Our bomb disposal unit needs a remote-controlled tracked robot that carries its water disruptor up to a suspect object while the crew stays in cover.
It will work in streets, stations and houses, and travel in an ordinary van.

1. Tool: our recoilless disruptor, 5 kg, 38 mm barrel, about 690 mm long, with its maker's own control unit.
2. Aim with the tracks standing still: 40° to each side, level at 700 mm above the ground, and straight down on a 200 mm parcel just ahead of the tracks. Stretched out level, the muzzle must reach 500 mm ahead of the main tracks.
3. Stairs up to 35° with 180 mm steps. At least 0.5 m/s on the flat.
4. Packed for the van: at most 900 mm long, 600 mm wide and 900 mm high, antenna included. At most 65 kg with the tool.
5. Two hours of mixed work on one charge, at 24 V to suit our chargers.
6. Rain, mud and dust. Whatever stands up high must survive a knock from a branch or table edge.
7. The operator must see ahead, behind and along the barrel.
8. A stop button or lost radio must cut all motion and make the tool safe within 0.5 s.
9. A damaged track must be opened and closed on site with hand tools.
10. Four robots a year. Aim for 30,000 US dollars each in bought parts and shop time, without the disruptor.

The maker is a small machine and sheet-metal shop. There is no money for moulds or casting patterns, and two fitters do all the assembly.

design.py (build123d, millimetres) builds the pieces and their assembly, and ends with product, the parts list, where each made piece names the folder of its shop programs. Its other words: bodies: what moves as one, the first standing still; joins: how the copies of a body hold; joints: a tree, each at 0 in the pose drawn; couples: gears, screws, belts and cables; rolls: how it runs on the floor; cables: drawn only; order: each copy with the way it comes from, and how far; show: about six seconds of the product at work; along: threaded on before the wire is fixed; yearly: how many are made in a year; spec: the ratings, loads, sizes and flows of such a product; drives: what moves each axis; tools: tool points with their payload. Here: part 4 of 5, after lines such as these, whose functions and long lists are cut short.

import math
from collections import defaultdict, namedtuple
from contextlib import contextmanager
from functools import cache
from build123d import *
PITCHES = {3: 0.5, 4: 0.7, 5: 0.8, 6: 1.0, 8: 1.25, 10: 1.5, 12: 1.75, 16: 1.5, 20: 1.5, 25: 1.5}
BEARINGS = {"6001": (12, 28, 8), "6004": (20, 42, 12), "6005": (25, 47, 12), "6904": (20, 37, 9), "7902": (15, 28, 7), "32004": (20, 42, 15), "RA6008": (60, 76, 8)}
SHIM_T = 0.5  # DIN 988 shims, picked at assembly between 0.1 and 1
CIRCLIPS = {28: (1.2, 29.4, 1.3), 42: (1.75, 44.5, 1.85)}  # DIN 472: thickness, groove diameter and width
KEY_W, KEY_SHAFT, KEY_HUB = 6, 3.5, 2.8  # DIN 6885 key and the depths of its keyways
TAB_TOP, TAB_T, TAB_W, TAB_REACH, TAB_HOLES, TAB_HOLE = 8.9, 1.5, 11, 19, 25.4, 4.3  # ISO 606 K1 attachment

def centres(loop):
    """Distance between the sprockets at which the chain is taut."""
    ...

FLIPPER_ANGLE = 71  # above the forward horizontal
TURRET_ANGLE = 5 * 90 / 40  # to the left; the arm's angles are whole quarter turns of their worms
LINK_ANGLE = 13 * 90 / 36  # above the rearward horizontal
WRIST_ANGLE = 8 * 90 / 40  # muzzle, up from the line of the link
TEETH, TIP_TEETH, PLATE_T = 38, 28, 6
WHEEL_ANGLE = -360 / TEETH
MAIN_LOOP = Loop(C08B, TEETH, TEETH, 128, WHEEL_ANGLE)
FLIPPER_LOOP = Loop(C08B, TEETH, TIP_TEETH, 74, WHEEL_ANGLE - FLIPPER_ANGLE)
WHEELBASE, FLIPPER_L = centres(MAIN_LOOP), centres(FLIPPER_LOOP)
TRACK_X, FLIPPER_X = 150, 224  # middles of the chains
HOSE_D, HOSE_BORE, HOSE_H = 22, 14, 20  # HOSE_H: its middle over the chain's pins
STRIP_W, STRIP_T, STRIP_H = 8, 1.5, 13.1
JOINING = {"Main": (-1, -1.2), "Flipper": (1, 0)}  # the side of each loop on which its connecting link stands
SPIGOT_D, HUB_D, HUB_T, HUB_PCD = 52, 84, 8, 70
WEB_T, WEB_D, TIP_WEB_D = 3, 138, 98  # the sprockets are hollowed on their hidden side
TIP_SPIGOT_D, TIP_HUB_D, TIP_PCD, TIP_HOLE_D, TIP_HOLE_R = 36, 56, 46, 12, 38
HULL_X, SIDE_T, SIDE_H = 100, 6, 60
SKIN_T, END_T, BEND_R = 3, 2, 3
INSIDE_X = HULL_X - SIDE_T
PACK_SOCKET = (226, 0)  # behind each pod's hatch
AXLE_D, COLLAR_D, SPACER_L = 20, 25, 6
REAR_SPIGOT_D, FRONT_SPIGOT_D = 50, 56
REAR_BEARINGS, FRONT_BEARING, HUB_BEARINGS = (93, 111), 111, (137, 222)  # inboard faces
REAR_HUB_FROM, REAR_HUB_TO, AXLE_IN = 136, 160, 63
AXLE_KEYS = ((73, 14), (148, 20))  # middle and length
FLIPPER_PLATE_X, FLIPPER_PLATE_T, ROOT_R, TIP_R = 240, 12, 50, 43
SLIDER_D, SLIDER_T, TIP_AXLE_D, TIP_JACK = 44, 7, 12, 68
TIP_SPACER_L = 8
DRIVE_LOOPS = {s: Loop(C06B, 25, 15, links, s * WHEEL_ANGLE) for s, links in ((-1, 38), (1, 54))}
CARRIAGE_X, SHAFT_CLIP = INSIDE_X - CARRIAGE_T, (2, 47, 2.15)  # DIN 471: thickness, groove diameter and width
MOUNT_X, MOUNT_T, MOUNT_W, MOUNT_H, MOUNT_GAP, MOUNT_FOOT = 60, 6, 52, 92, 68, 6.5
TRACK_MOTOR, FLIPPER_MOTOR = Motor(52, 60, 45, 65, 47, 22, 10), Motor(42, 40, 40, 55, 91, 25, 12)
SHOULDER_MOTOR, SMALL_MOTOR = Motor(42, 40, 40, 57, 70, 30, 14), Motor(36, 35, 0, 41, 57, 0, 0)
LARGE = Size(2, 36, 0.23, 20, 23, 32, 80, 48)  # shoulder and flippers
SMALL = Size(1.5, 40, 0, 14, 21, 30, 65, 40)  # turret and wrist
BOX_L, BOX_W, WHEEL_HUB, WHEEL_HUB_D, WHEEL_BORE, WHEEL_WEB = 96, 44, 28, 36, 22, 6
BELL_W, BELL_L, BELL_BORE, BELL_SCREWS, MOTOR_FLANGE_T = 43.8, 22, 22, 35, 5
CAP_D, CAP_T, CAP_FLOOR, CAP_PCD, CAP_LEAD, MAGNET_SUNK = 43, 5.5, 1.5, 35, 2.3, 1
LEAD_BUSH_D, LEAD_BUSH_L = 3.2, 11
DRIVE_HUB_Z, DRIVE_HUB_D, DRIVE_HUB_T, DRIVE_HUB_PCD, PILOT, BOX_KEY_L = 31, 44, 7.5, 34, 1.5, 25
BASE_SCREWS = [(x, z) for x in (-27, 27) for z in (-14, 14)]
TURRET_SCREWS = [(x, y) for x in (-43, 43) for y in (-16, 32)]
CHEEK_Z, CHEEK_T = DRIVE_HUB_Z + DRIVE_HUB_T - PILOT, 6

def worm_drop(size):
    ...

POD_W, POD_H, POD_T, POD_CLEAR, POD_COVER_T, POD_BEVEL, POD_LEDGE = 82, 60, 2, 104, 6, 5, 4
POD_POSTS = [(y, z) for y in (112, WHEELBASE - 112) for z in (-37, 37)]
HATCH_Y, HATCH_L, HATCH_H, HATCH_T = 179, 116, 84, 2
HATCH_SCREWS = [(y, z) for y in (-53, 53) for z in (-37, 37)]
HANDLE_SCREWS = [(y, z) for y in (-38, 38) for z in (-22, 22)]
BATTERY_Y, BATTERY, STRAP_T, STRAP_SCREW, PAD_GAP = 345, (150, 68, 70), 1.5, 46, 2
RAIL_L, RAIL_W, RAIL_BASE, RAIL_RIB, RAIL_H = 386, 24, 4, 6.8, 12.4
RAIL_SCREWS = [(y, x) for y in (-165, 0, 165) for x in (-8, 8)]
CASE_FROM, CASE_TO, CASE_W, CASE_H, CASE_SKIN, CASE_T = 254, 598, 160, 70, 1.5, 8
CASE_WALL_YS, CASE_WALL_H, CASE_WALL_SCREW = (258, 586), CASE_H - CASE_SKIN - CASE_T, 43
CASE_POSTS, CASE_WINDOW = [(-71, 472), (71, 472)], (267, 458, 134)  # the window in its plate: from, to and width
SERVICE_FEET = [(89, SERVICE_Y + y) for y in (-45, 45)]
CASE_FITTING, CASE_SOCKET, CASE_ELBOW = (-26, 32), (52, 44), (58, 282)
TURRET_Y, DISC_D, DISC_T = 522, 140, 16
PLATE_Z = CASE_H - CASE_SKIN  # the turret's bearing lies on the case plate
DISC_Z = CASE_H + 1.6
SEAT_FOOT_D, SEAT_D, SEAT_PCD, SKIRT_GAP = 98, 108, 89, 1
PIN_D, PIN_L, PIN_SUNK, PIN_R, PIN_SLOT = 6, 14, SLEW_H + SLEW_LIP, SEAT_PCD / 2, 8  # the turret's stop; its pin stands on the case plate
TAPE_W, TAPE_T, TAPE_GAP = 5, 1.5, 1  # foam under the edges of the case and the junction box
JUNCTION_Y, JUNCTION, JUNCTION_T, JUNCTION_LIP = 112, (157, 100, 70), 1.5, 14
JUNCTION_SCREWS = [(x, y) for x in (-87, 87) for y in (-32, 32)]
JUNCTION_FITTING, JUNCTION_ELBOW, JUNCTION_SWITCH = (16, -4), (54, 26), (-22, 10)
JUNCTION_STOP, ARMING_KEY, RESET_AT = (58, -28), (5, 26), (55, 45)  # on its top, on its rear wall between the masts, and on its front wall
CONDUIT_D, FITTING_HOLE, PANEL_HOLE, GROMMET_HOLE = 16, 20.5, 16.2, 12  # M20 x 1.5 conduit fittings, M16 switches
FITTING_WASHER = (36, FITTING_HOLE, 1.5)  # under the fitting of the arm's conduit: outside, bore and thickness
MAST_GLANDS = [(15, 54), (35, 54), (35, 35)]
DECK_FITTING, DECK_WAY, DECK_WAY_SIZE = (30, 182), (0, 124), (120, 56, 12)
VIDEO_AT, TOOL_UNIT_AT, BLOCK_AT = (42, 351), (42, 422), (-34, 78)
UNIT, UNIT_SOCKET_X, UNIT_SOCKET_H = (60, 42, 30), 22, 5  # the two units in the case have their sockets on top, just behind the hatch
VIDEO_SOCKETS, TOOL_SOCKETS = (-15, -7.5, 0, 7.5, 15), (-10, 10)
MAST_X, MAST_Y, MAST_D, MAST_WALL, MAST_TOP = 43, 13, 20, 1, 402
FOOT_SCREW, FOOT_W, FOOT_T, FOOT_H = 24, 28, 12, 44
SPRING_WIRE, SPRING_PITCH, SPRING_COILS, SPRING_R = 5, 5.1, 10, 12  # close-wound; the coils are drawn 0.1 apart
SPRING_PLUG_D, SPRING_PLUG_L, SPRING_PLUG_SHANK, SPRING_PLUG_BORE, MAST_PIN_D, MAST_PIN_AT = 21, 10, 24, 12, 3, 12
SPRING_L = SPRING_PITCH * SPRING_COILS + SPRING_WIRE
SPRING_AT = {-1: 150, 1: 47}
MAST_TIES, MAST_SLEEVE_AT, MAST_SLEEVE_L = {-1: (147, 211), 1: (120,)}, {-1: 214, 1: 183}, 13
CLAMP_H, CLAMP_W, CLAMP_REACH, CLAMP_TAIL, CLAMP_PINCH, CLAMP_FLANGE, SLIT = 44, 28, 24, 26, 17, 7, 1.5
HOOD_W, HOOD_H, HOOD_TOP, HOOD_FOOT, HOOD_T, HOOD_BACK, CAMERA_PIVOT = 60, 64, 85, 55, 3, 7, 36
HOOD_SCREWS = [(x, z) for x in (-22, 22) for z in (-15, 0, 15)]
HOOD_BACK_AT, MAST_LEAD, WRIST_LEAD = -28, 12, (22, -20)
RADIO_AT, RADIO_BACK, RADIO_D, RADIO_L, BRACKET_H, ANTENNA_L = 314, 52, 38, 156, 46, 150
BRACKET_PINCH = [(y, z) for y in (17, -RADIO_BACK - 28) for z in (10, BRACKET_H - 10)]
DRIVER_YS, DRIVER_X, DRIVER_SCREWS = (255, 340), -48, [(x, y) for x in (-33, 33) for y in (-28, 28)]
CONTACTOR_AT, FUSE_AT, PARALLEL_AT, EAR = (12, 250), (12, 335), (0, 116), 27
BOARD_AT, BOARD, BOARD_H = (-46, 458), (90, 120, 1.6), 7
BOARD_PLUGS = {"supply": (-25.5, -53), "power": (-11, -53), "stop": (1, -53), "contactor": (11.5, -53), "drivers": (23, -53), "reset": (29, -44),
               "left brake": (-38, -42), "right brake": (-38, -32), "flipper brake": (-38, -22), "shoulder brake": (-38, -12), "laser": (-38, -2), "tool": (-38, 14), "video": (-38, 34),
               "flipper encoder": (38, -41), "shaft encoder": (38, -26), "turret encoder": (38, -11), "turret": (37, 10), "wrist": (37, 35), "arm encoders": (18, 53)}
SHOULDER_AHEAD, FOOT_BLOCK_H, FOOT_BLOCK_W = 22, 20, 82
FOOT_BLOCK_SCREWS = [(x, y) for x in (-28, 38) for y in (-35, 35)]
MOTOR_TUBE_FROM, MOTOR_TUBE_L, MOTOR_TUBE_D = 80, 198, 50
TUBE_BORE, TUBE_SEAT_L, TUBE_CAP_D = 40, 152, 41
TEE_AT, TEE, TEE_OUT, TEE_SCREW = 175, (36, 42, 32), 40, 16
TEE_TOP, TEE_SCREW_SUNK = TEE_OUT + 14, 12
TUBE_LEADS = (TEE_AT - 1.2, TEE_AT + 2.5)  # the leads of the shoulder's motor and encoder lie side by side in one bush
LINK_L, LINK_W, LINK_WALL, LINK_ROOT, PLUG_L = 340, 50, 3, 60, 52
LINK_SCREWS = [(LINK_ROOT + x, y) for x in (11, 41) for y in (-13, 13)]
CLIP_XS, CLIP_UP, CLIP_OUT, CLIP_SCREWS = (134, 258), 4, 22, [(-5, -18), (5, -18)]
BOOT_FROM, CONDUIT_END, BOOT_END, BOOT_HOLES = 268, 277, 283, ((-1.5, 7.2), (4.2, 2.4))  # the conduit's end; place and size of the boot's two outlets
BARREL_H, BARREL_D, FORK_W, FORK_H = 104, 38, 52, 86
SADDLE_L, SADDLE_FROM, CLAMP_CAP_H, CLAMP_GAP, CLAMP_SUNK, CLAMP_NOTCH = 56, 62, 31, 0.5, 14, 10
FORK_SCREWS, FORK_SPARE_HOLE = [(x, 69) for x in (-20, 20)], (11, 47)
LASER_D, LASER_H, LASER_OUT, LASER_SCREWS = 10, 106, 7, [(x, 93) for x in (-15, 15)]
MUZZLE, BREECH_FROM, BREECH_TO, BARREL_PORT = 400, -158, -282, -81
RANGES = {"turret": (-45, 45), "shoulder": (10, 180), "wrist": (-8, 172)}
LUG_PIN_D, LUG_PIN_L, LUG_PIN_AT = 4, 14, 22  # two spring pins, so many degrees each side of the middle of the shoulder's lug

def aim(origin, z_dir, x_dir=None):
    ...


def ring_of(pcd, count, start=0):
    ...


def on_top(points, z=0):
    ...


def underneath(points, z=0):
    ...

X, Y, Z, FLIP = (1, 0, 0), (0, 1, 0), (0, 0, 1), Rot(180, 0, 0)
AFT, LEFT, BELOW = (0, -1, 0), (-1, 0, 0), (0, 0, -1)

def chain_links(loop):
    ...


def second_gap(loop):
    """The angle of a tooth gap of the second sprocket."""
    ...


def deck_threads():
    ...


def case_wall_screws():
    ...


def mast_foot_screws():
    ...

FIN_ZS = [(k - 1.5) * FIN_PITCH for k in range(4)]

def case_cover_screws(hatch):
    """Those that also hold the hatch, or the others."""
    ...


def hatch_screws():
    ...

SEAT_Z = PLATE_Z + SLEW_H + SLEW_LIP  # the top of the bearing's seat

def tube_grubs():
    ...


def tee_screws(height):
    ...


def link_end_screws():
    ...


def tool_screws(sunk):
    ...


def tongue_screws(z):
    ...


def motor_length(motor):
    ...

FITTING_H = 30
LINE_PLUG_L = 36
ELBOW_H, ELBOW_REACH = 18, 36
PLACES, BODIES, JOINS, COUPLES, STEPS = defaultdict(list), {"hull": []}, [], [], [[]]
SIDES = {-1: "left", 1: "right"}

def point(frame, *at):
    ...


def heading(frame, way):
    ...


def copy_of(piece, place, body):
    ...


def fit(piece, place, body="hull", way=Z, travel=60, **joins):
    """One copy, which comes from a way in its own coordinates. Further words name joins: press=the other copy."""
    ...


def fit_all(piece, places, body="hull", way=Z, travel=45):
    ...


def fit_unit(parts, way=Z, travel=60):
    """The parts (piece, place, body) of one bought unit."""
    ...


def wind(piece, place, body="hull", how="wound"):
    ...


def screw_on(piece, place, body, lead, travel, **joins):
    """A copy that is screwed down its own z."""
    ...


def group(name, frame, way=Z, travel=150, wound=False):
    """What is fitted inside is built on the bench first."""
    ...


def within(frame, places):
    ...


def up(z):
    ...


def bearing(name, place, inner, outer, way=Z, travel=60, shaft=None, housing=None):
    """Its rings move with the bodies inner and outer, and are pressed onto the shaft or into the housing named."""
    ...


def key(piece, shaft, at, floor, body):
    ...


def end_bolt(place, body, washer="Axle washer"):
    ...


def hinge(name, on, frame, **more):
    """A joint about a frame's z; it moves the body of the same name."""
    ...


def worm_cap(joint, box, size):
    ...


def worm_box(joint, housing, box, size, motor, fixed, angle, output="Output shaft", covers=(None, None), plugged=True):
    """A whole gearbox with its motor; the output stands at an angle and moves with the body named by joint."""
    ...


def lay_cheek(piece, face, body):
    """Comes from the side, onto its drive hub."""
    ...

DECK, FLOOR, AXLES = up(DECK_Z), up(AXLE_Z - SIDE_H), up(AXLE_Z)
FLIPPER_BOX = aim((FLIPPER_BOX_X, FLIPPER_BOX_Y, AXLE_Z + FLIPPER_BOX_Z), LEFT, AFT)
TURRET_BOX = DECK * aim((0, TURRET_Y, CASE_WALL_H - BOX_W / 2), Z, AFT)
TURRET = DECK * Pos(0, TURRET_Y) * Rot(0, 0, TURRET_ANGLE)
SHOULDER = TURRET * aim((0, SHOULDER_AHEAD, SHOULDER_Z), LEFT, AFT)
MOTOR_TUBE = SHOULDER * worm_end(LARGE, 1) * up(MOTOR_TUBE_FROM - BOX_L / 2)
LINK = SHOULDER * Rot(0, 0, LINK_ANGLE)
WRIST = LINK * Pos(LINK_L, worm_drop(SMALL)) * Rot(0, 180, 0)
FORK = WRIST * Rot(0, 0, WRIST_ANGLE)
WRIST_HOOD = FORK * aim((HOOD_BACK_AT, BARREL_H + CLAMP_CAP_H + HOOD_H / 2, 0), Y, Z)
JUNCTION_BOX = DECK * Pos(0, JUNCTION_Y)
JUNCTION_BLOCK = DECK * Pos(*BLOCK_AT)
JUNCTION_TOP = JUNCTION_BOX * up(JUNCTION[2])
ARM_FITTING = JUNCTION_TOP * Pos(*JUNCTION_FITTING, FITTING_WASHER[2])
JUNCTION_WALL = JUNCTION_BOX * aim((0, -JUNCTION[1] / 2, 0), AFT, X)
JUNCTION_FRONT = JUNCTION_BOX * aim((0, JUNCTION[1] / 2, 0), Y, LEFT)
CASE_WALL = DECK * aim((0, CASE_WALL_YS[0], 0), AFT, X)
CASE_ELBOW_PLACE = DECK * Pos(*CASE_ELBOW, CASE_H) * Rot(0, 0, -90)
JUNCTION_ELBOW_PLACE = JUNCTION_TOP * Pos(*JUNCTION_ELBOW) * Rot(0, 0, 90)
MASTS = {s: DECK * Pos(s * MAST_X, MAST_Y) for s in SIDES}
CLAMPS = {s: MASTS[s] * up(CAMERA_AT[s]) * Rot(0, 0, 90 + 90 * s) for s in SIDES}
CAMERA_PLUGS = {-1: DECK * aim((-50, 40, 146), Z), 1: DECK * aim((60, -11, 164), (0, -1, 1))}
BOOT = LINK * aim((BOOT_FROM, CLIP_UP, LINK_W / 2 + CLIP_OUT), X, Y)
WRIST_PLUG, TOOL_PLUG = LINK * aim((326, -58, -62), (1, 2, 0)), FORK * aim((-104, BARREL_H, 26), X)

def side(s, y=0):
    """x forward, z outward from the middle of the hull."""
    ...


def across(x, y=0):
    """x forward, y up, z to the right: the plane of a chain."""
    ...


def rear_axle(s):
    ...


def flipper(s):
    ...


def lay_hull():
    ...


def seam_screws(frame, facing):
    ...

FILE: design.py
def lay_pod(s):
    name, pod = SIDES[s], side(s) * up(HULL_X)
    with group(f"{name} pod", pod):
        shell = fit("Pod shell", pod)
        for end in (pod, pod * Pos(WHEELBASE, 0) * Rot(0, 0, 180)):
            fit("Pod end", end, travel=90, weld=shell)
        for k in (-1, 1):
            rail = pod * aim((WHEELBASE / 2, k * POD_H, TRACK_X - HULL_X), (0, k, 0), X)
            fit("Chain rail", rail)
            fit_all("Button screw M3x12", within(rail, on_top(RAIL_SCREWS, RAIL_BASE)))
            fit_all("Lock nut M3", within(rail, underneath(RAIL_SCREWS, -POD_T)), travel=10)
    fit_all("Pod post", within(pod, on_top(POD_POSTS, POD_T)), travel=90)
    battery = pod * Pos(BATTERY_Y, 0, POD_T)
    fit("Battery", battery, travel=90)
    with group(f"{name} strap", battery, travel=90):
        strap = fit("Battery strap", battery)
        pads = [Pos(x, 0, BATTERY[2] + PAD_GAP) * FLIP for x in (-40, 0, 40)]
        pads += [aim((k * (BATTERY[0] / 2 + PAD_GAP), 0, BATTERY[2] - 7), (-k, 0, 0), Y) for k in (-1, 1)]
        pads += [aim((0, k * (BATTERY[1] / 2 + PAD_GAP), BATTERY[2] / 2), (0, -k, 0), X) for k in (-1, 1)]
        for pad in pads:
            fit("Battery pad", battery * pad, travel=10, glue=strap)
    fit_all("Cap screw M4x10", within(battery, on_top([(0, -STRAP_SCREW), (0, STRAP_SCREW)], STRAP_T)), travel=90)
    fit("Pack plug", pod * Pos(*PACK_SOCKET), travel=20)
    fit("Pod cover", pod * up(POD_W))
    fit_all("Countersunk screw M4x12", within(pod, on_top(POD_POSTS, POD_W + POD_COVER_T)))
    hatch = pod * Pos(HATCH_Y, 0, POD_W + POD_COVER_T - HATCH_T)
    with group(f"{name} hatch", hatch):
        fit("Pod hatch", hatch)
        fit("Pod handle", hatch * up(HATCH_T))
        fit_all("Button screw M3x5", within(hatch, underneath(HANDLE_SCREWS)))
    fit_all("Button screw M3x6", within(hatch, on_top(HATCH_SCREWS, HATCH_T)))

def lay_track(kind, loop, plane, s, body):
    """The cleats are riveted to the open chain on the bench, with a slim nose on the tool. The track is then wound on and closed on a sprocket by its bare connecting link,
    whose cleat is screwed on last, so that it can be opened again."""
    links = chain_links(loop)[1::2]
    joining = plane * links.pop(max(range(len(links)), key=lambda k: links[k].position.dot(Vector(JOINING[kind]))))
    links, holes = within(plane, links), (-TAB_HOLES / 2, TAB_HOLES / 2)
    with group(f"{SIDES[s]} {kind.lower()} track", plane, wound=True):
        chain = fit(f"{kind} chain", plane, body)
        _, hoses, strips = [fit_all(f"{kind} {piece}", [link * Pos(0, height) for link in links], body, (0, 0, s), 85)
                            for piece, height in (("carrier", TAB_TOP), ("cleat", HOSE_H), ("strip", STRIP_H))]
        fit_all("Rivet", [link * aim((0, TAB_TOP - TAB_T, z), AFT) for link in links for z in holes], body, travel=40)
    fit(f"{kind} carrier", joining * Pos(0, TAB_TOP), body, Y, 30)
    with group(f"{SIDES[s]} {kind.lower()} joining cleat", joining, Y, 30):
        hoses.append(fit(f"{kind} joining cleat", joining * Pos(0, HOSE_H), body))
        strips.append(fit(f"{kind} strip", joining * Pos(0, STRIP_H), body, travel=85))
    fit_all("Button screw M4x14", [joining * aim((0, STRIP_H + STRIP_T, z), Y) for z in holes], body)
    for z in holes:
        nut = copy_of("Lock nut M4", joining * aim((0, TAB_TOP - TAB_T, z), AFT, X), body)
        STEPS[-1].append({"put": [nut], "path": [[far * v for v in heading(joining, way)] for far, way in ((8, AFT), (40, (0, 0, z)))]})
    JOINS.extend([strip, hose, "clamp"] for strip, hose in zip(strips, hoses))
    return chain


def lay_running_gear(s):
    name, axle, front, arm = SIDES[s], rear_axle(s), side(s, WHEELBASE), flipper(s)
    track, hub, tip, width = f"{name} track", f"{name} front hub", f"{name} tip wheel", BEARINGS["6004"][2]
    wheel = lambda x, y, hollow: across(s * x, y) * Rot(0, 0, WHEEL_ANGLE) * (Location() if hollow > 0 else FLIP) * up(-PLATE_T / 2)
    key("Key 6x6x20", axle, AXLE_KEYS[1][0], AXLE_D / 2 - KEY_SHAFT, track)
    with group(f"{name} rear wheel", axle):
        fit("Rear hub", axle, track)
        rear_wheel = fit("Track sprocket", wheel(TRACK_X, 0, -s), track, BELOW)
        fit_all("Button screw M6x10", within(axle, on_top(ring_of(HUB_PCD, 4), TRACK_X + PLATE_T / 2)), track)
    end_bolt(axle * up(REAR_HUB_TO), track, "Axle cap")
    turned = front * Rot(0, 0, s * WHEEL_ANGLE)
    with group(f"{name} front wheels", front):
        barrel = fit("Front hub", turned, hub)
        bearing("6004", front * up(HUB_BEARINGS[0]), "flippers", hub, travel=110, housing=barrel)
        fit("Hub sleeve", front * up(HUB_BEARINGS[0] + width), "flippers", travel=100)
        bearing("6004", front * up(HUB_BEARINGS[1]), "flippers", hub, housing=barrel)
        fit("Circlip 42", front * up(HUB_BEARINGS[1] + width), hub)
        front_wheel = fit("Track sprocket", wheel(TRACK_X, WHEELBASE, s), hub, BELOW)
        root_wheel = fit("Track sprocket", wheel(FLIPPER_X, WHEELBASE, -s), hub, BELOW)
        fit_all("Button screw M6x10", within(turned, underneath(ring_of(HUB_PCD, 4), TRACK_X - PLATE_T / 2) + on_top(ring_of(HUB_PCD, 4), FLIPPER_X + PLATE_T / 2)), hub)
    main_chain = lay_track("Main", MAIN_LOOP, across(s * TRACK_X), s, "hull")
    plane = across(s * FLIPPER_X, WHEELBASE) * Rot(0, 0, FLIPPER_ANGLE)
    end, half = arm * Pos(FLIPPER_L, 0, FLIPPER_X), BEARINGS["6001"][2]
    with group(f"{name} flipper", arm, travel=60):
        plate = fit("Flipper plate", arm * up(FLIPPER_PLATE_X), "flippers")
        fit("Flipper hub", arm, "flippers", BELOW, press=plate)
        head = arm * Pos(FLIPPER_L, 0, FLIPPER_PLATE_X + FLIPPER_PLATE_T - SLIDER_T)
        with group(f"{name} tip axle", arm, travel=70):
            fit("Tip axle", head, "flippers")
            fit("Jack bolt M4x60", head * aim((2.8 - TIP_JACK, 0, SLIDER_T / 2), LEFT, Y), "flippers")
        fit("Tip spacer", end * up(half), "flippers", BELOW)
        wheel_at = end * Rot(0, 0, s * second_gap(FLIPPER_LOOP))
        with group(f"{name} tip wheel", end, BELOW, 60):
            barrel = fit("Tip hub", wheel_at, tip)
            for z in (-half, 0):
                bearing("6001", end * up(z), "flippers", tip, housing=barrel)
            fit("Circlip 28", end * up(half), tip)
            tip_wheel = fit("Tip sprocket", wheel_at * up(-PLATE_T / 2), tip)
            fit_all("Button screw M5x10", within(wheel_at, on_top(ring_of(TIP_PCD, 4), WEB_T - PLATE_T / 2)), tip)
        fit("Tip spacer", end * FLIP * up(half), "flippers")
        fit("Lock nut M10", end * FLIP * up(half + TIP_SPACER_L), "flippers")
    end_bolt(arm * up(FLIPPER_PLATE_X + FLIPPER_PLATE_T), "flippers", "Flipper washer")
    flipper_chain = lay_track("Flipper", FLIPPER_LOOP, plane, s, "flippers")
    hinge(hub, "hull", across(s * TRACK_X, WHEELBASE))
    hinge(tip, "flippers", plane * Pos(FLIPPER_L, 0))
    COUPLES.append({"follows": hub, "drive": track, "between": [front_wheel, rear_wheel], "belt": main_chain})
    COUPLES.append({"follows": tip, "drive": hub, "between": [tip_wheel, root_wheel], "belt": flipper_chain})
    WHEELS.append([track, rear_wheel])


def through_panel(piece, place, wall, nut="Lock nut M20"):
    fit(piece, place)
    fit(nut, place * up(-wall) * FLIP, travel=30)


def lay_camera(piece, hood, body):
    fit(piece, hood, body)
    fit("Camera", hood * Pos(0, CAMERA_PIVOT), body, Y, 80)
    fit_all("Button screw M3x10", [hood * aim((s * HOOD_W / 2, CAMERA_PIVOT, 0), (s, 0, 0)) for s in SIDES], body)


def spring_plug(place, tube):
    plug = fit("Spring plug", place, travel=30, glue=tube)
    fit("Spring pin", place * aim((0, -MAST_D / 2, -MAST_PIN_AT), Y), travel=25, press=plug)
    return plug


def lay_mast(s):
    name, mast, clamp = SIDES[s], MASTS[s], CLAMPS[s]
    with group(f"{name} mast", mast):
        fit("Mast foot", mast)
        lower, upper = mast * up(SPRING_AT[s]), mast * up(SPRING_AT[s] + SPRING_L) * FLIP
        with group(f"{name} stub", mast):
            stub = fit(f"{name.title()} mast stub", mast * up(FOOT_T))
            plug = spring_plug(lower, stub)
        fit("Set screw M4x4", mast * aim((MAST_D / 2 + 4, 0, FOOT_H - 14), X), travel=15)
        spring = screw_on("Mast spring", lower, "hull", SPRING_PITCH, 28, glue=plug)
        with group(f"{name} tube", mast, travel=28):
            tube = fit(f"{name.title()} mast", upper * FLIP)
            JOINS.append([spring, spring_plug(upper, tube), "glue"])
        STEPS[-1][-1].update(lead=SPRING_PITCH, at=point(mast, 0, 0, 0))
        fit("Mast sleeve", mast * up(MAST_SLEEVE_AT[s]), travel=230, press=tube)
        for z in MAST_TIES[s]:
            JOINS.append([wind("Cable tie", mast * up(z), how="tied"), tube if z > SPRING_AT[s] else stub, "tie"])
        fit("Mast plug", mast * up(MAST_TOP), press=tube)
        with group(f"{name} camera", clamp, travel=220):
            lay_camera("Camera hood", clamp * Pos(0, CLAMP_REACH), "hull")
            fit("Camera clamp", clamp, way=AFT, clamp=tube)
            fit_all("Tapping screw", [clamp * aim((x, CLAMP_REACH - CLAMP_FLANGE, z), AFT) for x, z in HOOD_SCREWS])
        fit_all("Cap screw M4x20", [clamp * aim((-10, -CLAMP_PINCH, z), LEFT) for z in (-12, 12)], travel=25)
        if s > 0:
            top = mast * up(RADIO_AT)
            fit("Right radio jaw", top, way=X, clamp=tube)
            radio = fit("Radio", top * Pos(0, -RADIO_BACK))
            fit("Left radio jaw", top, way=LEFT, travel=30, clamp=radio)
            fit_all("Cap screw M4x20", [top * aim((-10, y, z), LEFT) for y, z in BRACKET_PINCH], travel=25)
            fit("Antenna", top * Pos(0, -RADIO_BACK, RADIO_L))


def lay_deck():
    with group("deck", DECK, travel=60):
        deck = fit("Deck", DECK)
        fit("Edge grommet", DECK * Pos(*DECK_WAY))
        for s in SIDES:
            fit("Case tape", DECK * Pos(s * (CASE_W / 2 - 0.4), sum(CASE_WALL_YS) / 2) * Rot(0, 0, 90), glue=deck)
            fit("Box tape", JUNCTION_BOX * Pos(0, s * (JUNCTION[1] - JUNCTION_T) / 2), glue=deck)
        through_panel("Conduit fitting", DECK * Pos(*DECK_FITTING), SKIN_T)
        fit("Video encoder", DECK * Pos(*VIDEO_AT))
        fit("Tool control unit", DECK * Pos(*TOOL_UNIT_AT))
        fit("Junction block", JUNCTION_BLOCK * Rot(0, 0, 90))
        fit_all("Button screw M3x6", within(DECK, on_top(deck_threads(), 3)))
        with group("case", DECK):
            fit("Case plate", DECK * up(CASE_WALL_H))
            with group("turret gearbox", TURRET_BOX, BELOW):
                worm_box("turret", "Turret housing", TURRET_BOX, SMALL, "Small", "hull", TURRET_ANGLE, "Turret shaft")
            fit("Case rear wall", CASE_WALL, way=AFT)
            fit("Case front wall", CASE_WALL * up(CASE_WALL_YS[0] - CASE_WALL_YS[1]), way=AFT)
            fit_all("Case post", within(DECK, on_top(CASE_POSTS)), way=BELOW)
            screws = [*case_wall_screws(), *CASE_POSTS, *[(y, TURRET_Y - x) for x, y in TURRET_SCREWS]]
            fit_all("Countersunk screw M4x16", within(DECK, on_top(screws, CASE_WALL_H + CASE_T)))
            fit("Conduit fitting", CASE_WALL * Pos(*CASE_FITTING, CASE_T / 2))
            fit("Charge socket", CASE_WALL * Pos(*CASE_SOCKET, CASE_T / 2))
        fit_all("Cap screw M4x10", within(DECK, underneath(case_wall_screws(), -SKIN_T)))
        fit_all("Countersunk screw M4x12", within(DECK, underneath(CASE_POSTS, -SKIN_T)))
        with group("case cover", DECK, travel=100):
            fit("Case cover", DECK)
            through_panel("Elbow fitting", CASE_ELBOW_PLACE, CASE_SKIN)
        fit_all("Button screw M3x6", within(DECK, case_cover_screws(False)))
        with group("junction box", DECK):
            box = fit("Junction box", JUNCTION_BOX)
            fit("Junction rear wall", JUNCTION_WALL, weld=box)
            fit("Junction front wall", JUNCTION_FRONT, weld=box)
            fit("Fitting washer", JUNCTION_TOP * Pos(*JUNCTION_FITTING))
            through_panel("Conduit fitting", ARM_FITTING, JUNCTION_T + FITTING_WASHER[2])
            through_panel("Stop button", JUNCTION_TOP * Pos(*JUNCTION_STOP), JUNCTION_T, "Panel nut M16")
            through_panel("Reset button", JUNCTION_FRONT * Pos(*RESET_AT), JUNCTION_T, "Panel nut M16")
            through_panel("Arming key switch", JUNCTION_WALL * Pos(*ARMING_KEY), JUNCTION_T, "Panel nut M16")
            through_panel("Elbow fitting", JUNCTION_ELBOW_PLACE, JUNCTION_T)
            fit("Main switch", JUNCTION_TOP * Pos(*JUNCTION_SWITCH), way=BELOW)
            fit("Switch boot", JUNCTION_TOP * Pos(*JUNCTION_SWITCH))
            fit_all("Box grommet", within(JUNCTION_WALL, on_top(MAST_GLANDS)))
        fit_all("Button screw M3x6", within(JUNCTION_BOX, on_top(JUNCTION_SCREWS, JUNCTION_T)))
        for s in SIDES:
            lay_mast(s)
            wind("Camera plug", CAMERA_PLUGS[s], how="threaded")
        fit_all("Button screw M5x16", within(DECK, underneath(mast_foot_screws(), -SKIN_T)))
    seam_screws(DECK, on_top)


def lay_arm():
    # Each range is the joint's own, and a hard stop lies just beyond each end. When they combine, the controller keeps the tool clear of hull and masts,
    # and it holds the flippers forward of upright while the turret's tail stands more than 30 degrees out
    limits = lambda joint, posed: [end - posed for end in RANGES[joint]]
    hinge("turret", "hull", TURRET, range=limits("turret", TURRET_ANGLE))
    hinge("shoulder", "turret", SHOULDER, range=limits("shoulder", LINK_ANGLE))
    hinge("wrist", "shoulder", WRIST, range=limits("wrist", WRIST_ANGLE), after={"shoulder": 90 - LINK_ANGLE})  # all of it with the link upright
    base = DECK * Pos(0, TURRET_Y)
    with group("turret bearing", TURRET, travel=30):
        hub = fit("Turret hub", TURRET, "turret")
        bearing("RA6008", base * up(PLATE_Z), "turret", "hull", shaft=hub)
    fit("Turret gasket", base * up(CASE_H))
    with group("bearing seat", base, travel=30):
        ring = fit("Bearing seat", base)
        fit("Stop pin", base * Pos(0, -PIN_R, SEAT_Z - PIN_SUNK), press=ring)
    fit_all("Countersunk screw M4x16", within(base, on_top(ring_of(SEAT_PCD, 6), SEAT_Z)))
    fit("Turret disc", TURRET * up(DISC_Z), "turret")
    fit_all("Countersunk screw M5x16", within(TURRET, on_top(ring_of(DRIVE_HUB_PCD, 4), DISC_Z + DISC_T)), "turret")
    foot = TURRET * aim((0, SHOULDER_AHEAD, DISC_Z + DISC_T), Z, AFT)
    with group("shoulder", TURRET):
        worm_box("shoulder", "Shoulder housing", SHOULDER, LARGE, "Shoulder", "turret", LINK_ANGLE, covers=(None, "Shoulder stop cover"))
        fit("Shoulder foot", foot, "turret", BELOW)
        fit_all("Cap screw M5x20", within(foot, underneath(BASE_SCREWS, 8)), "turret")
        with group("motor tube", MOTOR_TUBE, travel=180):
            tube = fit("Motor tube", MOTOR_TUBE, "turret")
            fit("Tube cap", MOTOR_TUBE * up(MOTOR_TUBE_L), "turret", press=tube)
            fit("Tube bush", MOTOR_TUBE * aim((0, TUBE_BORE / 2 - 1, TEE_AT), Y), "turret", travel=15, glue=tube)
            fit("Lead bush", MOTOR_TUBE * aim((0, LEAD_BUSH_L - 1 - MOTOR_TUBE_D / 2, TUBE_LEADS[1]), AFT), "turret", travel=15, glue=tube)
            fit("Conduit tee", MOTOR_TUBE, "turret", Y)
            fit_all("Cap screw M3x30", within(MOTOR_TUBE, tee_screws(TEE_TOP - TEE_SCREW_SUNK)), "turret")
            fit_all("Conduit fitting", [MOTOR_TUBE * Pos(0, TEE_OUT, TEE_AT) * turn * up(TEE[0] / 2) for turn in (Location(), FLIP)], "turret", travel=15)
        fit_all("Set screw M4x4", within(MOTOR_TUBE, tube_grubs()), "turret", travel=10)
    fit_all("Cap screw M5x12", within(foot, on_top(FOOT_BLOCK_SCREWS, 5)), "turret", travel=150)
    # Link and saddle are each laid against one cheek before the other closes the fork
    lay_cheek("Shoulder cheek", LINK * FLIP, "shoulder")
    with group("link", LINK, travel=80):
        worm_box("wrist", "Wrist housing", WRIST, SMALL, "Small", "shoulder", WRIST_ANGLE, covers=("Wrist stop cover", None), plugged=False)
        link = fit("Link", LINK, "shoulder", LEFT, 160)
        fit("Link bush", LINK * Pos(CLIP_XS[0], CLIP_UP, LINK_W / 2 - LINK_WALL - 1), "shoulder", travel=15, glue=link)
        fit_all("Button screw M5x10", within(LINK, link_end_screws()), "shoulder", travel=12)
        fit("Link plug", LINK, "shoulder", LEFT)
        for x in CLIP_XS:
            clip = LINK * Pos(x, CLIP_UP, LINK_W / 2)
            fit("Conduit clip", clip, "shoulder")
            fit_all("Button screw M3x8", within(clip, on_top(CLIP_SCREWS, 5)), "shoulder")
    link_screws = on_top(LINK_SCREWS, CHEEK_Z + CHEEK_T)
    fit_all("Countersunk screw M5x30", within(LINK * FLIP, link_screws), "shoulder")
    lay_cheek("Shoulder cheek", LINK, "shoulder")
    fit_all("Countersunk screw M5x30", within(LINK, link_screws), "shoulder")
    lay_cheek("Wrist cheek", FORK, "wrist")
    with group("saddle", FORK, Y, 60):
        fit("Tool saddle", FORK, "wrist")
        holder = FORK * up(-CHEEK_Z)
        fit("Laser holder", holder, "wrist", BELOW)
        fit_all("Cap screw M3x12", within(holder, underneath(LASER_SCREWS, -6)), "wrist")
        fit("Aiming laser", holder * aim((-20, LASER_H, -LASER_OUT), X), "wrist", travel=70)
        fit("Set screw M3x4", holder * aim((0, LASER_H + 9, -LASER_OUT), Y), "wrist", travel=10)
    fork_screws, left = on_top(FORK_SCREWS, CHEEK_Z + CHEEK_T), FORK * Rot(0, 180, 0)
    fit_all("Countersunk screw M4x12", within(FORK, fork_screws), "wrist")
    lay_cheek("Wrist cheek", left, "wrist")
    fit_all("Countersunk screw M4x12", within(left, fork_screws), "wrist")
    barrel = FORK * aim((0, BARREL_H, 0), X, BELOW)
    tool, _ = fit_unit([("Tool", barrel, "wrist"), ("Tool trim", barrel, "wrist")], Y)
    fit("Tool cap", FORK, "wrist", Y, clamp=tool)
    fit_all("Cap screw M5x30", within(FORK, tool_screws(CLAMP_SUNK)), "wrist", travel=55)
    with group("wrist camera", FORK, Y, 60):
        lay_camera("Wrist hood", WRIST_HOOD, "wrist")
    fit_all("Button screw M3x20", within(FORK, tongue_screws(HOOD_W / 2)), "wrist")
    fit("Conduit boot", BOOT, "shoulder", travel=30)
    wind("Wrist plug", WRIST_PLUG, "shoulder", "threaded")
    wind("Tool plug", TOOL_PLUG, "wrist", "threaded")


def close_case():
    """Last of all, when the leads of tool, cameras and radio have been drawn through their conduits and plugged in."""
    with group("case hatch", DECK, travel=80):
        hatch = fit("Case hatch", DECK)
        fit("Hatch gasket", DECK * aim((CASE_W / 2 + TAPE_GAP, 0, 0), X, Y), way=BELOW, glue=hatch)
    fit_all("Button screw M3x6", within(DECK, on_top(SERVICE_FEET, CASE_SKIN)))
    fit_all("Button screw M3x10", within(DECK, hatch_screws()))


WHEELS = []
lay_hull()
for hand in SIDES:
    lay_pod(hand)
    lay_running_gear(hand)
lay_deck()
lay_arm()
close_case()


def via(frame, at, way=None, body="hull"):
    return [body, point(frame, *at), way and heading(frame, way)]


def cable(d, *points, finish="black rubber"):
    """Where a point has no direction of its own, the cable runs from its neighbour before to the one after."""
    chord = lambda k: heading(Location(), tuple(Vector(points[k + 1][1]) - Vector(points[k - 1][1])))
    return {"d": d, "finish": finish, "through": [[body, at, way or chord(k)] for k, (body, at, way) in enumerate(points)]}


def plug(name, way=Z):
    return via(FLOOR * Pos(*BOARD_AT, BOARD_H + BOARD[2]), (*BOARD_PLUGS[name], 6), way)


def through(frame, *points, body="hull"):
    """Points of a cable; each is (x, y, z), or (x, y, z, way) where its direction is set."""
    return [via(frame, p[:3], *p[3:], body=body) for p in points]


def driver(k, x, end, way=BELOW):
    return via(FLOOR, (DRIVER_X + x, DRIVER_YS[k] + end * 24, 24), way)


def fuse(x, y, way=Z):
    return via(FLOOR * Pos(*FUSE_AT), (x, y, 26), way)


def paralleler(x, way):
    return via(FLOOR * Pos(*PARALLEL_AT), (x, 21, 12), way)


def contactor(x, y, way=Z):
    return via(FLOOR * Pos(*CONTACTOR_AT), (x, y, 44), way)


def motor_top(s, back, radius):
    return via(across(s * (MOUNT_X - back), centres(DRIVE_LOOPS[s])), (0, radius, 0), Y)


def cap_lead(joint, box, size, body):
    return through(worm_cap(joint, box, size), (0, 10, CAP_LEAD, Y), (0, CAP_D / 2 + 2, CAP_LEAD, Y), body=body)


def over_wrist():
    """Along a cooling groove of the wrist's housing, where the lead is bedded in silicone and nothing on the fork can reach it."""
    return [via(WRIST * Rot(0, 0, angle), (SMALL.radius - 1, 0, FIN_ZS[1]), AFT, "shoulder") for angle in range(150, 0, -30)]


def wrist_camera_lead():
    x, z = WRIST_LEAD
    return through(WRIST_HOOD, (0.6 * x, CAMERA_PIVOT - 13, 0.6 * z, AFT), (x, HOOD_BACK + 1, z, AFT), (x, -2, z, AFT), body="wrist")


def mast_camera_lead(s):
    return through(CLAMPS[s] * Pos(0, CLAMP_REACH), (0, CAMERA_PIVOT - 13, -6, AFT), (0, MAST_LEAD, HOOD_BACK - HOOD_H / 2 + 2, BELOW), (0, MAST_LEAD, -HOOD_H / 2 - 1, BELOW))


def camera_plug(s, end):
    """Down through the upper (1) or the lower half of a camera's plug."""
    return through(CAMERA_PLUGS[s], *[(0, 0, z, BELOW) for z in sorted((end * LINE_PLUG_L / 2, 0), reverse=True)])


def line_plug(place, body):
    return through(place, (0, 0, -LINE_PLUG_L / 2, Z), (0, 0, LINE_PLUG_L / 2, Z), body=body)


def out_of_boot(k, way):
    return through(BOOT, *[(BOOT_HOLES[k][0], 0, x - BOOT_FROM, way) for x in (CONDUIT_END, BOOT_END)], body="shoulder")


def to_elbow(k):
    """In at a grommet of the junction box, and across to the video conduit."""
    return [*through(JUNCTION_WALL * Pos(*MAST_GLANDS[k]), (0, 0, 4, BELOW), (0, 0, -5, BELOW)), *through(JUNCTION_BOX, (30 + 4 * k, -4, 38)), ELBOW_FOOT]


def down_to(name, x, *last):
    """From the junction box, through the deck and under the bulkheads' bars, to a plug on the controller."""
    return [*through(AXLES, (x, DECK_WAY[1] + 6, 64, (0, 1, -2)), (x, 195, 43, Y), (min(x - 10, -8), 365, 30, Y), *last), plug(name, BELOW)]


def to_case(d, name, *last):
    """From a plug on the controller to the conduit that leads into the case."""
    return cable(d, plug(name), *through(AXLES, *last, (6, 385, 32, AFT), (26, 215, 38, AFT)), DECK_MOUTH)


def unit(at, y):
    """Over a unit in the case, and down into one of its sockets."""
    return through(DECK * Pos(*at), (UNIT_SOCKET_X - 17, y - 8, 53), (UNIT_SOCKET_X, y, UNIT[2] + UNIT_SOCKET_H, BELOW))


CONDUIT = "black plastic"
CLIPS = [via(LINK, (x, CLIP_UP, LINK_W / 2 + CLIP_OUT), X, "shoulder") for x in CLIP_XS]
TEE_FACE = TEE[0] / 2 + FITTING_H
WRIST_LOOP = (345, -18, -56)
LOOP_END = via(LINK, WRIST_LOOP, (-1, -3, 0), "shoulder")
HARNESS_END = via(AXLES, (-44, 350, 22), Y)
ELBOW_FOOT, DECK_MOUTH = via(JUNCTION_ELBOW_PLACE, (0, 0, -9), Z), via(DECK, (*DECK_FITTING, -9), Z)
CASE_MOUTH = via(CASE_WALL, (*CASE_FITTING, -CASE_T / 2), BELOW)
# Rails: 24 V (21 to 29.4) from two packs, each with a plug behind its pod's hatch, through the paralleling module, the 60 A fuse and the 80 A contactor to the two dual drivers.
#        The module keeps a pack off while it is plugged in, lets at most 2 A cross between unequal packs, and passes charging and braking current. Each pack watches its own thermistor.
#        The drivers' current limits together are 45.5 A: tracks 2 x 15.5, flippers 10.3, shoulder 4.2.
#        24 V through a self-resetting 10 A breaker and the main switch to the controller, 6.7 A at most. Of that, 1 A (fused at 3) makes 12 V 2 A for video and 5 V 1 A for encoders and laser;
#        5.7 A (fused at 7.5) pass the contactor's second contact: turret and wrist 2.1 each, four brakes 1, tool unit 0.5. The charge socket has a breaker of its own.
# Rear driver: left and right track motors. Front driver: flipper and shoulder motors. These motors' sensors go to their drivers.
# Controller: turret and wrist motors, the four brakes, the contactor's coil, the laser, the tool unit's supply, and one RS-485 bus for the five joint encoders and the tool unit.
#        The encoders on their worms give turret and wrist both speed and angle. The bus is biased to idle, and each of its plugs has a TVS array. Leads with unlike pins have unlike plugs.
# Video: the three cameras and the radio each have a socket on the video encoder, which feeds them and passes the operator's commands to the controller.
# Tool: its screened lead has a plug beside the barrel, and ends at its own control unit in the case. That unit has power only while the contactor is in, the arming key is turned
#       and the controller switches it on; it then takes the operator's command over the bus.
# The stop button opens the contactor's coil, which cuts all drives, sets the brakes and makes the tool safe; the controller does so too, 0.3 s after the radio is lost.
#       It also drops a self-holding relay on the controller: nothing restarts until it is released, the reset button is pressed and the operator enables the drives.
#       The controller reads the stop loop, the relay and the contactor's second contact back.
# The arm's harness plugs into the block in the junction box. In its conduit (bore 12) lie leads of 5, 4, 4, 3 and three of 2.2: 56 % of the bore.
CABLES = [
    # Packs to plugs, paralleling module, fuse, contactor and drivers; 4 mm2 from each pack, 10 mm2 to the contactor
    *[cable(8, *through(side(s), (BATTERY_Y - BATTERY[0] / 2, s * 22, 168, LEFT), (238, s * 10, 165), (*PACK_SOCKET, HULL_X + 38, BELOW))) for s in SIDES],

    *[cable(8, via(side(s), (*PACK_SOCKET, HULL_X - 12), BELOW), *through(AXLES, (s * 52, 218, -3), (s * 25, 202, -26), (s * 20, 172, -48, AFT)), paralleler(s * 20, AFT)) for s in SIDES],
    cable(11, paralleler(0, Y), *through(AXLES, (0, 166, -48, Y), (6, 204, -20), (18, 246, 14, Y), (18, 296, 10), (14, 322, -4)), fuse(0, -8, BELOW)),
    cable(11, via(FLOOR * Pos(*FUSE_AT), (0, -21, 16), AFT), via(FLOOR * Pos(*CONTACTOR_AT), (0, 21, 16), AFT)),
    cable(8, contactor(10, -12), *through(AXLES, (-6, 258, 20)), driver(0, 14, 1)),
    cable(7, contactor(-12, 8), *through(AXLES, (-20, 291, 12)), driver(1, 14, -1)),
    cable(5, contactor(10, 8), *through(AXLES, (-4, 300, 24), (-40, 380, 4)), plug("power", BELOW)),
    # Main switch, stop and reset buttons, and charge socket
    cable(5, fuse(7, 10), *through(AXLES, (24, 290, 32), (6, 195, 43, AFT), (-12, 134, 66)), via(JUNCTION_TOP * Pos(*JUNCTION_SWITCH), (7, 0, -JUNCTION_T - 26), Z)),
    cable(5, via(JUNCTION_TOP * Pos(*JUNCTION_SWITCH), (-7, 0, -JUNCTION_T - 26), BELOW), *down_to("supply", -30)),
    cable(3, via(JUNCTION_TOP, (*JUNCTION_STOP, -30), BELOW), *down_to("stop", 46)),
    cable(3, via(JUNCTION_FRONT, (*RESET_AT, -22), BELOW), *through(DECK, (-54, 118, 24, BELOW)), *down_to("reset", -53, (-30, 392, -4))),
    cable(3, plug("contactor"), *through(AXLES, (-20, 380, 0), (-24, 300, 34), (-14, 246, 30)), contactor(-10, -12, BELOW)),
    cable(5, via(CASE_WALL, (*CASE_SOCKET, CASE_T / 2 - 16), BELOW), *through(DECK, (24, 296, 38, LEFT)), CASE_MOUTH[:2] + [list(AFT)]),
    cable(5, DECK_MOUTH[:2] + [list(BELOW)], *through(AXLES, (30, 205, 38, Y), (30, 300, 16)), fuse(-7, 10, BELOW)),
    # Track motors and their brakes
    cable(7, motor_top(-1, 88, TRACK_MOTOR.can_d / 2), *through(AXLES, (18, 112, 53), (-8, 190, 31, Y)), driver(0, 14, -1)),
    cable(7, motor_top(1, 88, TRACK_MOTOR.can_d / 2), *through(AXLES, (-40, 178, 52), (-56, 208, 32)), driver(0, -12, -1)),
    cable(3, motor_top(-1, 123, TRACK_MOTOR.brake_d / 2), *through(AXLES, (44, 120, 42), (-20, 200, 36), (-70, 380, 0)), plug("left brake", BELOW)),
    cable(3, motor_top(1, 123, TRACK_MOTOR.brake_d / 2), *through(AXLES, (-62, 195, 38), (-72, 380, 6)), plug("right brake", BELOW)),
    # Flipper motor, its brake and encoders, and the drivers' serial line
    cable(7, via(FLIPPER_BOX, (165, FLIPPER_MOTOR.can_d / 2 - worm_drop(LARGE), 0), Y), *through(AXLES, (34, 330, 22), (0, 366, 14)), driver(1, 14, 1)),
    cable(3, via(FLIPPER_BOX, (230, FLIPPER_MOTOR.brake_d / 2 - worm_drop(LARGE), 0), Y), *through(AXLES, (40, 270, 26), (-60, 385, 14)), plug("flipper brake", BELOW)),
    cable(4, via(FLIPPER_BOX, (248, 14 - worm_drop(LARGE), 0), Y), *through(AXLES, (10, 240, 26), (-50, 290, 4)), driver(1, -12, -1)),
    cable(2.2, *cap_lead("flipper gear", FLIPPER_BOX, LARGE, "hull"), *through(AXLES, (16, 514, -52), (6, 503, -52), (-2, 470, -30), (-6, 432, -22)), plug("flipper encoder", BELOW)),
    cable(4, via(AXLES, (12 - INSIDE_X, WHEELBASE - 23, 7), X), *through(AXLES, (-56, 528, 8), (-20, 462, -4)), plug("shaft encoder", BELOW)),
    cable(3, plug("drivers"), *through(AXLES, (-40, 385, -12, AFT)), driver(1, -12, 1)),
    cable(3, driver(1, 0, -1, Z), *through(AXLES, (DRIVER_X, 298, -18, AFT)), driver(0, 0, 1)),
    # Case: turret, video encoder and, by way of the arming key, the tool unit, through the deck and a loop of conduit
    to_case(4, "turret", (-14, 440, -4)),
    to_case(2.2, "turret encoder", (-12, 425, -6)),
    to_case(4, "video", (-50, 450, 10)),
    cable(4, via(JUNCTION_WALL, (ARMING_KEY[0] - 3, ARMING_KEY[1], -26), BELOW), *down_to("tool", 24, (-66, 445, 4))),
    cable(4, via(JUNCTION_WALL, (ARMING_KEY[0] + 3, ARMING_KEY[1], -26), BELOW), *through(AXLES, (38, 124, 62), (34, 162, 38, Y)), DECK_MOUTH),
    cable(CONDUIT_D, *through(DECK, (*DECK_FITTING, -6, Z), (*DECK_FITTING, FITTING_H, Z), (12, 173, 63), (-24, 184, 58)),
          *through(CASE_WALL, (*CASE_FITTING, CASE_T / 2 + FITTING_H, BELOW)), CASE_MOUTH, finish=CONDUIT),
    cable(4, CASE_MOUTH, via(TURRET_BOX, (BOX_L / 2 + BELL_L + motor_length(SMALL_MOTOR), -worm_drop(SMALL), 0), LEFT)),
    cable(2.2, *cap_lead("turret", TURRET_BOX, SMALL, "hull"), *through(DECK, (30, 574, 38, X), (56, 550, 38, AFT), (52, 474, 38, AFT), (0, 420, 36), (-16, 330, 42)), CASE_MOUTH[:2] + [list(AFT)]),
    cable(4, CASE_MOUTH, *through(DECK, (0, 332, 44)), *unit(VIDEO_AT, VIDEO_SOCKETS[-1])),
    cable(4, CASE_MOUTH, *through(DECK, (-12, 330, 34, Y), (2, 384, 44)), *unit(TOOL_UNIT_AT, TOOL_SOCKETS[0])),
    # Cameras, radio and tool: from the junction box through a conduit to their units in the case
    cable(CONDUIT_D, *through(JUNCTION_ELBOW_PLACE, (0, 0, ELBOW_H, X), (ELBOW_REACH, 0, ELBOW_H, X)), *through(DECK, (56, 210, 84, Y)),
          *through(CASE_ELBOW_PLACE, (ELBOW_REACH, 0, ELBOW_H, LEFT), (0, 0, ELBOW_H, LEFT)), finish=CONDUIT),
    *[cable(d, *through(CASE_ELBOW_PLACE, (0, 0, ELBOW_H - 4, BELOW), (0, 0, -12, BELOW)), *through(DECK, (38, 306, 38), (30, 327 + y / 2, 43)), *unit(VIDEO_AT, y))
      for d, y in zip((4, 4, 4, 5), VIDEO_SOCKETS)],
    cable(3, *through(CASE_ELBOW_PLACE, (0, 0, ELBOW_H - 4, BELOW), (0, 0, -12, BELOW)), *through(DECK, (46, 318, 35, Y), (40, 394, 36, Y)), *unit(TOOL_UNIT_AT, TOOL_SOCKETS[1])),
    *[cable(d, via(ARM_FITTING, (0, 0, -9), BELOW), *through(JUNCTION_BOX, (35, 11, z)), ELBOW_FOOT) for d, z in ((4, 42), (3, 36))],
    # Arm: from the hull to the junction block; one conduit to the tee on the shoulder's motor tube, a second round the shoulder and up the link.
    # The first is fast at both ends. It bows out to the left, and so is long enough for the turret's whole swing
    # The second ends in a sealed boot. Sealant closes it at the lower clip, where the wrist motor's lead leaves it, and every bush
    cable(8, via(JUNCTION_BLOCK, (-10, 12, 16), Y), *through(DECK, (-45, 124, 0)), *through(AXLES, (-46, 160, 46, Y), (-46, 200, 42, Y)), HARNESS_END),
    cable(5, HARNESS_END, driver(1, 0, 1)),
    *[cable(d, HARNESS_END, *through(AXLES, (-44, 400, 12, Y)), plug(name, BELOW)) for d, name in ((4, "wrist"), (3, "shoulder brake"), (3, "arm encoders"), (2.2, "laser"))],
    cable(8, via(JUNCTION_BLOCK, (12, 12, 16), Y), *through(JUNCTION_BOX, (-2, 2, 25)), via(ARM_FITTING, (0, 0, -9), Z)),
    cable(CONDUIT_D, *through(ARM_FITTING, (0, 0, -9, Z), (0, 0, FITTING_H, Z)), *through(DECK, (1, 93, 141), (-64, 52, 172), (-114, 78, 180), (-111, 134, 163), (-46, 164, 158), (6, 190, 146)),
          *through(MOTOR_TUBE, (0, TEE_OUT, TEE_AT + TEE_FACE, BELOW), (0, TEE_OUT, TEE_AT + 9, BELOW), body="turret"), finish=CONDUIT),
    cable(5, *through(MOTOR_TUBE, (0, TEE_OUT, TUBE_LEADS[0], AFT), (0, 18, TUBE_LEADS[0], AFT), (0, 0, motor_length(SHOULDER_MOTOR) + BOX_L / 2 + BELL_L - MOTOR_TUBE_FROM, BELOW), body="turret")),
    cable(CONDUIT_D, *through(MOTOR_TUBE, (0, TEE_OUT, TEE_AT - 9, BELOW), (0, TEE_OUT, TEE_AT - TEE_FACE, BELOW), body="turret"),
          *through(TURRET, (-47, -112, 108), (-56, -44, 97), (-57, 10, 110), (-56, 28, 156), body="turret"), *through(LINK, (47, 14, 58), (94, 5, 55), body="shoulder"), *CLIPS,
          via(LINK, (CONDUIT_END, CLIP_UP, LINK_W / 2 + CLIP_OUT), X, "shoulder"), finish=CONDUIT),
    cable(2.2, *cap_lead("shoulder", SHOULDER, LARGE, "turret"),
          *through(SHOULDER * Pos(0, -worm_drop(LARGE)), (-43, -7, -31), (-24, -11, -21.5, X), (20, -11, -21.5, X), (44, -10, -25), (84, -7, -27, X), (230, -3, -28, X), (249, 0, -36, X), body="turret"),
          *through(MOTOR_TUBE * up(TUBE_LEADS[1]), (0, -MOTOR_TUBE_D / 2 - 3, 0, Y), (0, TEE_OUT, 0, Y), body="turret")),
    cable(4, *through(LINK, (LINK_L - BOX_L / 2 - BELL_L - motor_length(SMALL_MOTOR), 0, 0, LEFT), (CLIP_XS[0], CLIP_UP, 18, Z),
                      (CLIP_XS[0], CLIP_UP, LINK_W / 2 + CLIP_OUT - 4, Z), body="shoulder"), CLIPS[0][:2] + [heading(LINK, Z)]),
    cable(2.2, *cap_lead("wrist", WRIST, SMALL, "shoulder"), via(WRIST, (-43, 3, -2), body="shoulder"), *over_wrist(), via(WRIST, (44, 1, -4), body="shoulder"),
          *through(LINK, (286, 29, 14), (288, 24, 32), (292, 16, 43), body="shoulder"), *out_of_boot(1, BELOW)[::-1]),
    # The wrist's camera, laser and tool lead cross close under the link, where the fork never comes, and hang in a loop outboard of its right cheek
    cable(7, *out_of_boot(0, Z), *through(LINK, (302, -10, 43), (308, -32, 22), (309, -38, -18), (296, -54, -40), (282, -80, -52), (298, -93, -61), body="shoulder"),
          *line_plug(WRIST_PLUG, "shoulder"), via(LINK, WRIST_LOOP, (1, 3, 0), "shoulder")),
    cable(4, *wrist_camera_lead(), *through(FORK, (-45, 133, 27), (-33, 94, 48), (-31, 50, 52), body="wrist"), LOOP_END),
    cable(2.2, *through(FORK, (-20, LASER_H, -CHEEK_Z - LASER_OUT, LEFT), (-32, 116, -36), (-32, 130, -4, Z), (-33, 118, 30), (-30, 90, 52), (-28, 56, 54), body="wrist"), LOOP_END),
    cable(3, *through(FORK, (BREECH_FROM - 12, BARREL_H, 20, (1, 0, 1)), body="wrist"), *line_plug(TOOL_PLUG, "wrist"), *through(FORK, (-60, 99, 31), (-35, 62, 51), body="wrist"), LOOP_END),
    # Masts: radio and two cameras
    cable(5, *through(DECK, (MAST_X, MAST_Y - RADIO_BACK, RADIO_AT, BELOW), (38, -20, 286), (20, -4, 260), (2, 8, 226), (-5, 16, 181), (-10, -8, 158, AFT), (-10, -30, 180, Z), (-10, -5, 214, Y),
                      (12, 18, 128), (4, 22, 95), (26, 40, 62)), *to_elbow(1)),
    *[cable(4, *mast_camera_lead(s), via(DECK, sag), *camera_plug(s, 1)) for s, sag in ((-1, (-50, 46, 190)), (1, (51, -29, 184)))],
    cable(4, *camera_plug(-1, -1), *through(DECK, (-36, 40, 92), (0, 38, 58)), *to_elbow(0)),
    cable(4, *camera_plug(1, -1), *through(DECK, (62, 19, 126), (50, 36, 84), (40, 41, 45)), *to_elbow(2)),
]

# ---- Pieces
ALLOY, SHEET, STEEL = "aluminium 6061-T6", "aluminium 5052-H32", "steel C45"
BLACK = "#1b1b1d anodised aluminium"
MADE = {
    (ALLOY, "aluminium"): "Left hull side, Right hull side, Bulkhead, Rear housing, Front housing, Rear hub, Front hub, Jack block, Motor mount, Left carriage, Right carriage, Gib, Flipper plate, Tip hub, Tip spacer, "
                          "Hub sleeve, Gearbox post, Chain stay, Pod cover, Turret housing, Flipper housing, Case post, Link plug, Spring plug, Bearing seat",
    ("aluminium 6063-T6", "aluminium"): "Main carrier, Flipper carrier",
    (SHEET, "aluminium"): "Floor, Deck, End cover, Pod shell, Pod end, Pod hatch, Junction box, Junction rear wall, Junction front wall, Main strip, Flipper strip",
    (ALLOY, BLACK): "Shoulder housing, Wrist housing, Large cover, Small cover, Flipper cover, Motor bell, Worm cap, Shoulder foot, Motor tube, Tube cap, Conduit tee, Shoulder cheek, Link, "
                    "Wrist cheek, Tool saddle, Tool cap, Laser holder, Mast foot, Camera clamp, Left radio jaw, Right radio jaw, Turret disc, Shoulder stop cover, Wrist stop cover",
    (ALLOY, "#3c4226 paint"): "Case plate, Case rear wall, Case front wall",
    (SHEET, "#3c4226 paint"): "Case cover, Case hatch",
    (SHEET, "black paint"): "Battery strap",
    ("alloy steel 42CrMo4", "steel"): "Rear axle, Cross shaft, Output shaft, Turret shaft, Pinion shaft, Worm, Large worm",
    ("alloy steel 42CrMo4", "blackened steel"): "Drive hub, Turret hub, Flipper hub, Flipper pinion",
    (STEEL, "zinc steel"): "Track sprocket, Tip sprocket, Axle spacer, Sprocket spacer, Axle washer, Axle cap, Flipper washer, Tip axle",
    ("stainless steel 304", "stainless steel"): "Left mast stub, Right mast stub, Left mast, Right mast",
    ("spring steel", "blackened steel"): "Mast spring",
    ("rubber NR", "#f07a28 rubber"): "Main cleat, Flipper cleat, Main joining cleat, Flipper joining cleat",
    ("HDPE", "black plastic"): "Chain rail",
    ("acetal (POM)", "black plastic"): "Conduit clip",
    ("ASA", "white plastic"): "Camera hood, Wrist hood",
    ("FR4", "green plastic"): "Controller board",
}
PIECES = {name: {"folder": name.lower().replace(" ", "_"), "material": material, "finish": finish} for (material, finish), names in MADE.items() for name in names.split(", ")}


def thread(male, d, start, end, pitch=None):
    return {"male": male, "d": d, "pitch": pitch or PITCHES[d], "from": list(start), "to": list(end)}


def bought(piece, name, material, finish, grams, *threads, **more):
    PIECES[piece] = {"bought": name, "material": material, "finish": finish, "grams": grams, **({"threads": list(threads)} if threads else {}), **more}


# The running gear's bearings 6001, 6004 and 6005 are greased and sealed on both sides (2RS), with C3 play
STANDARDS = {"Cap screw": "ISO4762", "Button screw": "ISO7380", "Countersunk screw": "ISO10642", "Set screw": "ISO4026", "Jack bolt": "ISO4017", "Inner ring": "BEARING", "Outer ring": "BEARING"}
BRIGHT = ("Button screw M3x6", "Button screw M3x10", "Button screw M3x12", "Button screw M5x16", "Button screw M6x10", "Cap screw M3x12", "Cap screw M5x30", "Cap screw M8x16")
for name in PLACES:
    kind, _, size = name.rpartition(" ")
    if size == "7902":
        bought(name, "angular contact ball bearing 7902 A5, 15 x 28 x 7", "steel", "steel", {"Inner ring": 5, "Outer ring": 10}[kind])
    elif size == "6904":
        bought(name, "deep groove ball bearing 6904, 20 x 37 x 9, 3.7 kN static", "steel", "steel", {"Inner ring": 14, "Outer ring": 23}[kind])
    elif size == "32004":
        bought(name, "taper roller bearing 32004 X, 20 x 42 x 15, 27 kN static", "steel", "steel", {"Inner ring": 65, "Outer ring": 33}[kind])
    elif size == "RA6008":
        bought(name, "sealed crossed roller bearing 60 x 76 x 8, 8.7 kN static", "steel", "steel", {"Inner ring": 42, "Outer ring": 48}[kind])
    elif kind in STANDARDS:
        PIECES[name] = {"bought": f"{STANDARDS[kind]} {size}", **({"finish": "zinc steel"} if name in BRIGHT else {})}
    elif kind == "Key":
        width, height, length = map(int, size.split("x"))
        bought(name, f"parallel key DIN 6885 A {width} x {height} x {length}", STEEL, "steel", round(width * height * length * 0.0074, 1))
    elif kind == "Shim":
        bought(name, f"shim DIN 988 {size.replace('x', ' x ')} x {SHIM_T}", "steel", "steel", {"20x28": 1.2, "26x37": 2.1, "37x47": 2.6}[size])
    elif kind == "Seal":
        bought(name, f"rotary shaft seal {size.replace('x', ' x ')}, type A", "rubber NBR", "black rubber", {"15x24x5": 3, "20x28x4": 3}.get(size, 10))
    elif kind == "Circlip":
        bought(name, "bore circlip DIN 472 {} x {}, groove {} x {}".format(size, *CIRCLIPS[int(size)]), "spring steel", "blackened steel", {"28": 1.6, "42": 5}[size], flexible=True)
bought("Cup shim", f"shim ring 36 x 42 x {SHIM_T}", "steel", "steel", 1.4)
bought("Spacer ring", "ground shim ring 20 x 25 x 1", "steel", "steel", 1.4)
bought("Vent plug", "gearbox filler and vent plug M6, with a relief valve that opens at 0.2 bar", "steel", "blackened steel", 6.5, thread(True, 6, (0, 0, 0), (0, 0, -6)))
bought("Lug pin", f"slotted spring pin ISO 8752 {LUG_PIN_D} x {LUG_PIN_L}", "spring steel", "blackened steel", 0.8)
bought("Stay bush", "wrapped plain bearing ISO 3547, 28 x 32 x 15, PTFE-lined", "bronze", "bronze", 21)
bought("Carriage circlip", "shaft circlip DIN 471 {} x {}, groove {} x {}".format(REAR_SPIGOT_D, *SHAFT_CLIP), "spring steel", "blackened steel", 10, flexible=True)
bought("Box grommet", f"sealing grommet for a 12 mm hole, {JUNCTION_T} mm panel, 4 to 5 mm cable", "rubber", "black rubber", 0.9, flexible=True)
bought("Edge grommet", "rubber edge grommet, U section for a 3 mm panel, cut to length", "rubber", "black rubber", 11, flexible=True)
bought("Lead bush", "rubber cable bush 3.2 x 2.3 x 11", "rubber", "black rubber", 0.1)
bought("Link bush", "rubber cable bush 8.5 x 4.2 x 5", "rubber", "black rubber", 0.2)
bought("Tube bush", "rubber cable bush 10 x 7.5 x 8", "rubber", "black rubber", 0.3)
for name, size, grams in (("Battery pad", "16 x 3", 0.1), ("Case tape", "5 x 1.5", 0.4), ("Box tape", "5 x 1.5", 0.2)):
    bought(name, f"self-adhesive closed-cell EPDM foam tape {size}, cut to length", "foam", "black rubber", grams)
bought("Turret gasket", "closed-cell EPDM foam ring 99 x 108 x 1.5", "foam", "black rubber", 0.4)
bought("Fitting washer", "sealing washer for M20 glands, 20.5 x 36 x 1.5", "nylon PA6", "black plastic", 1.2)
bought("Hatch gasket", "self-adhesive closed-cell EPDM foam tape 4 x 1.5, laid in a ring", "foam", "black rubber", 0.4)
bought("Mast sleeve", "ribbed rubber chafe sleeve for 20 mm tube", "rubber EPDM", "black rubber", 2.5)
bought("Cable tie", "cable tie 2.5 x 100", "PA6", "white plastic", 0.3, flexible=True)
bought("Spring pin", "slotted spring pin ISO 8752 3 x 20", "stainless steel 420", "stainless steel", 0.7)
bought("Mast plug", "ribbed end plug for 20 x 1 tube", "HDPE", "grey plastic", 1.6)
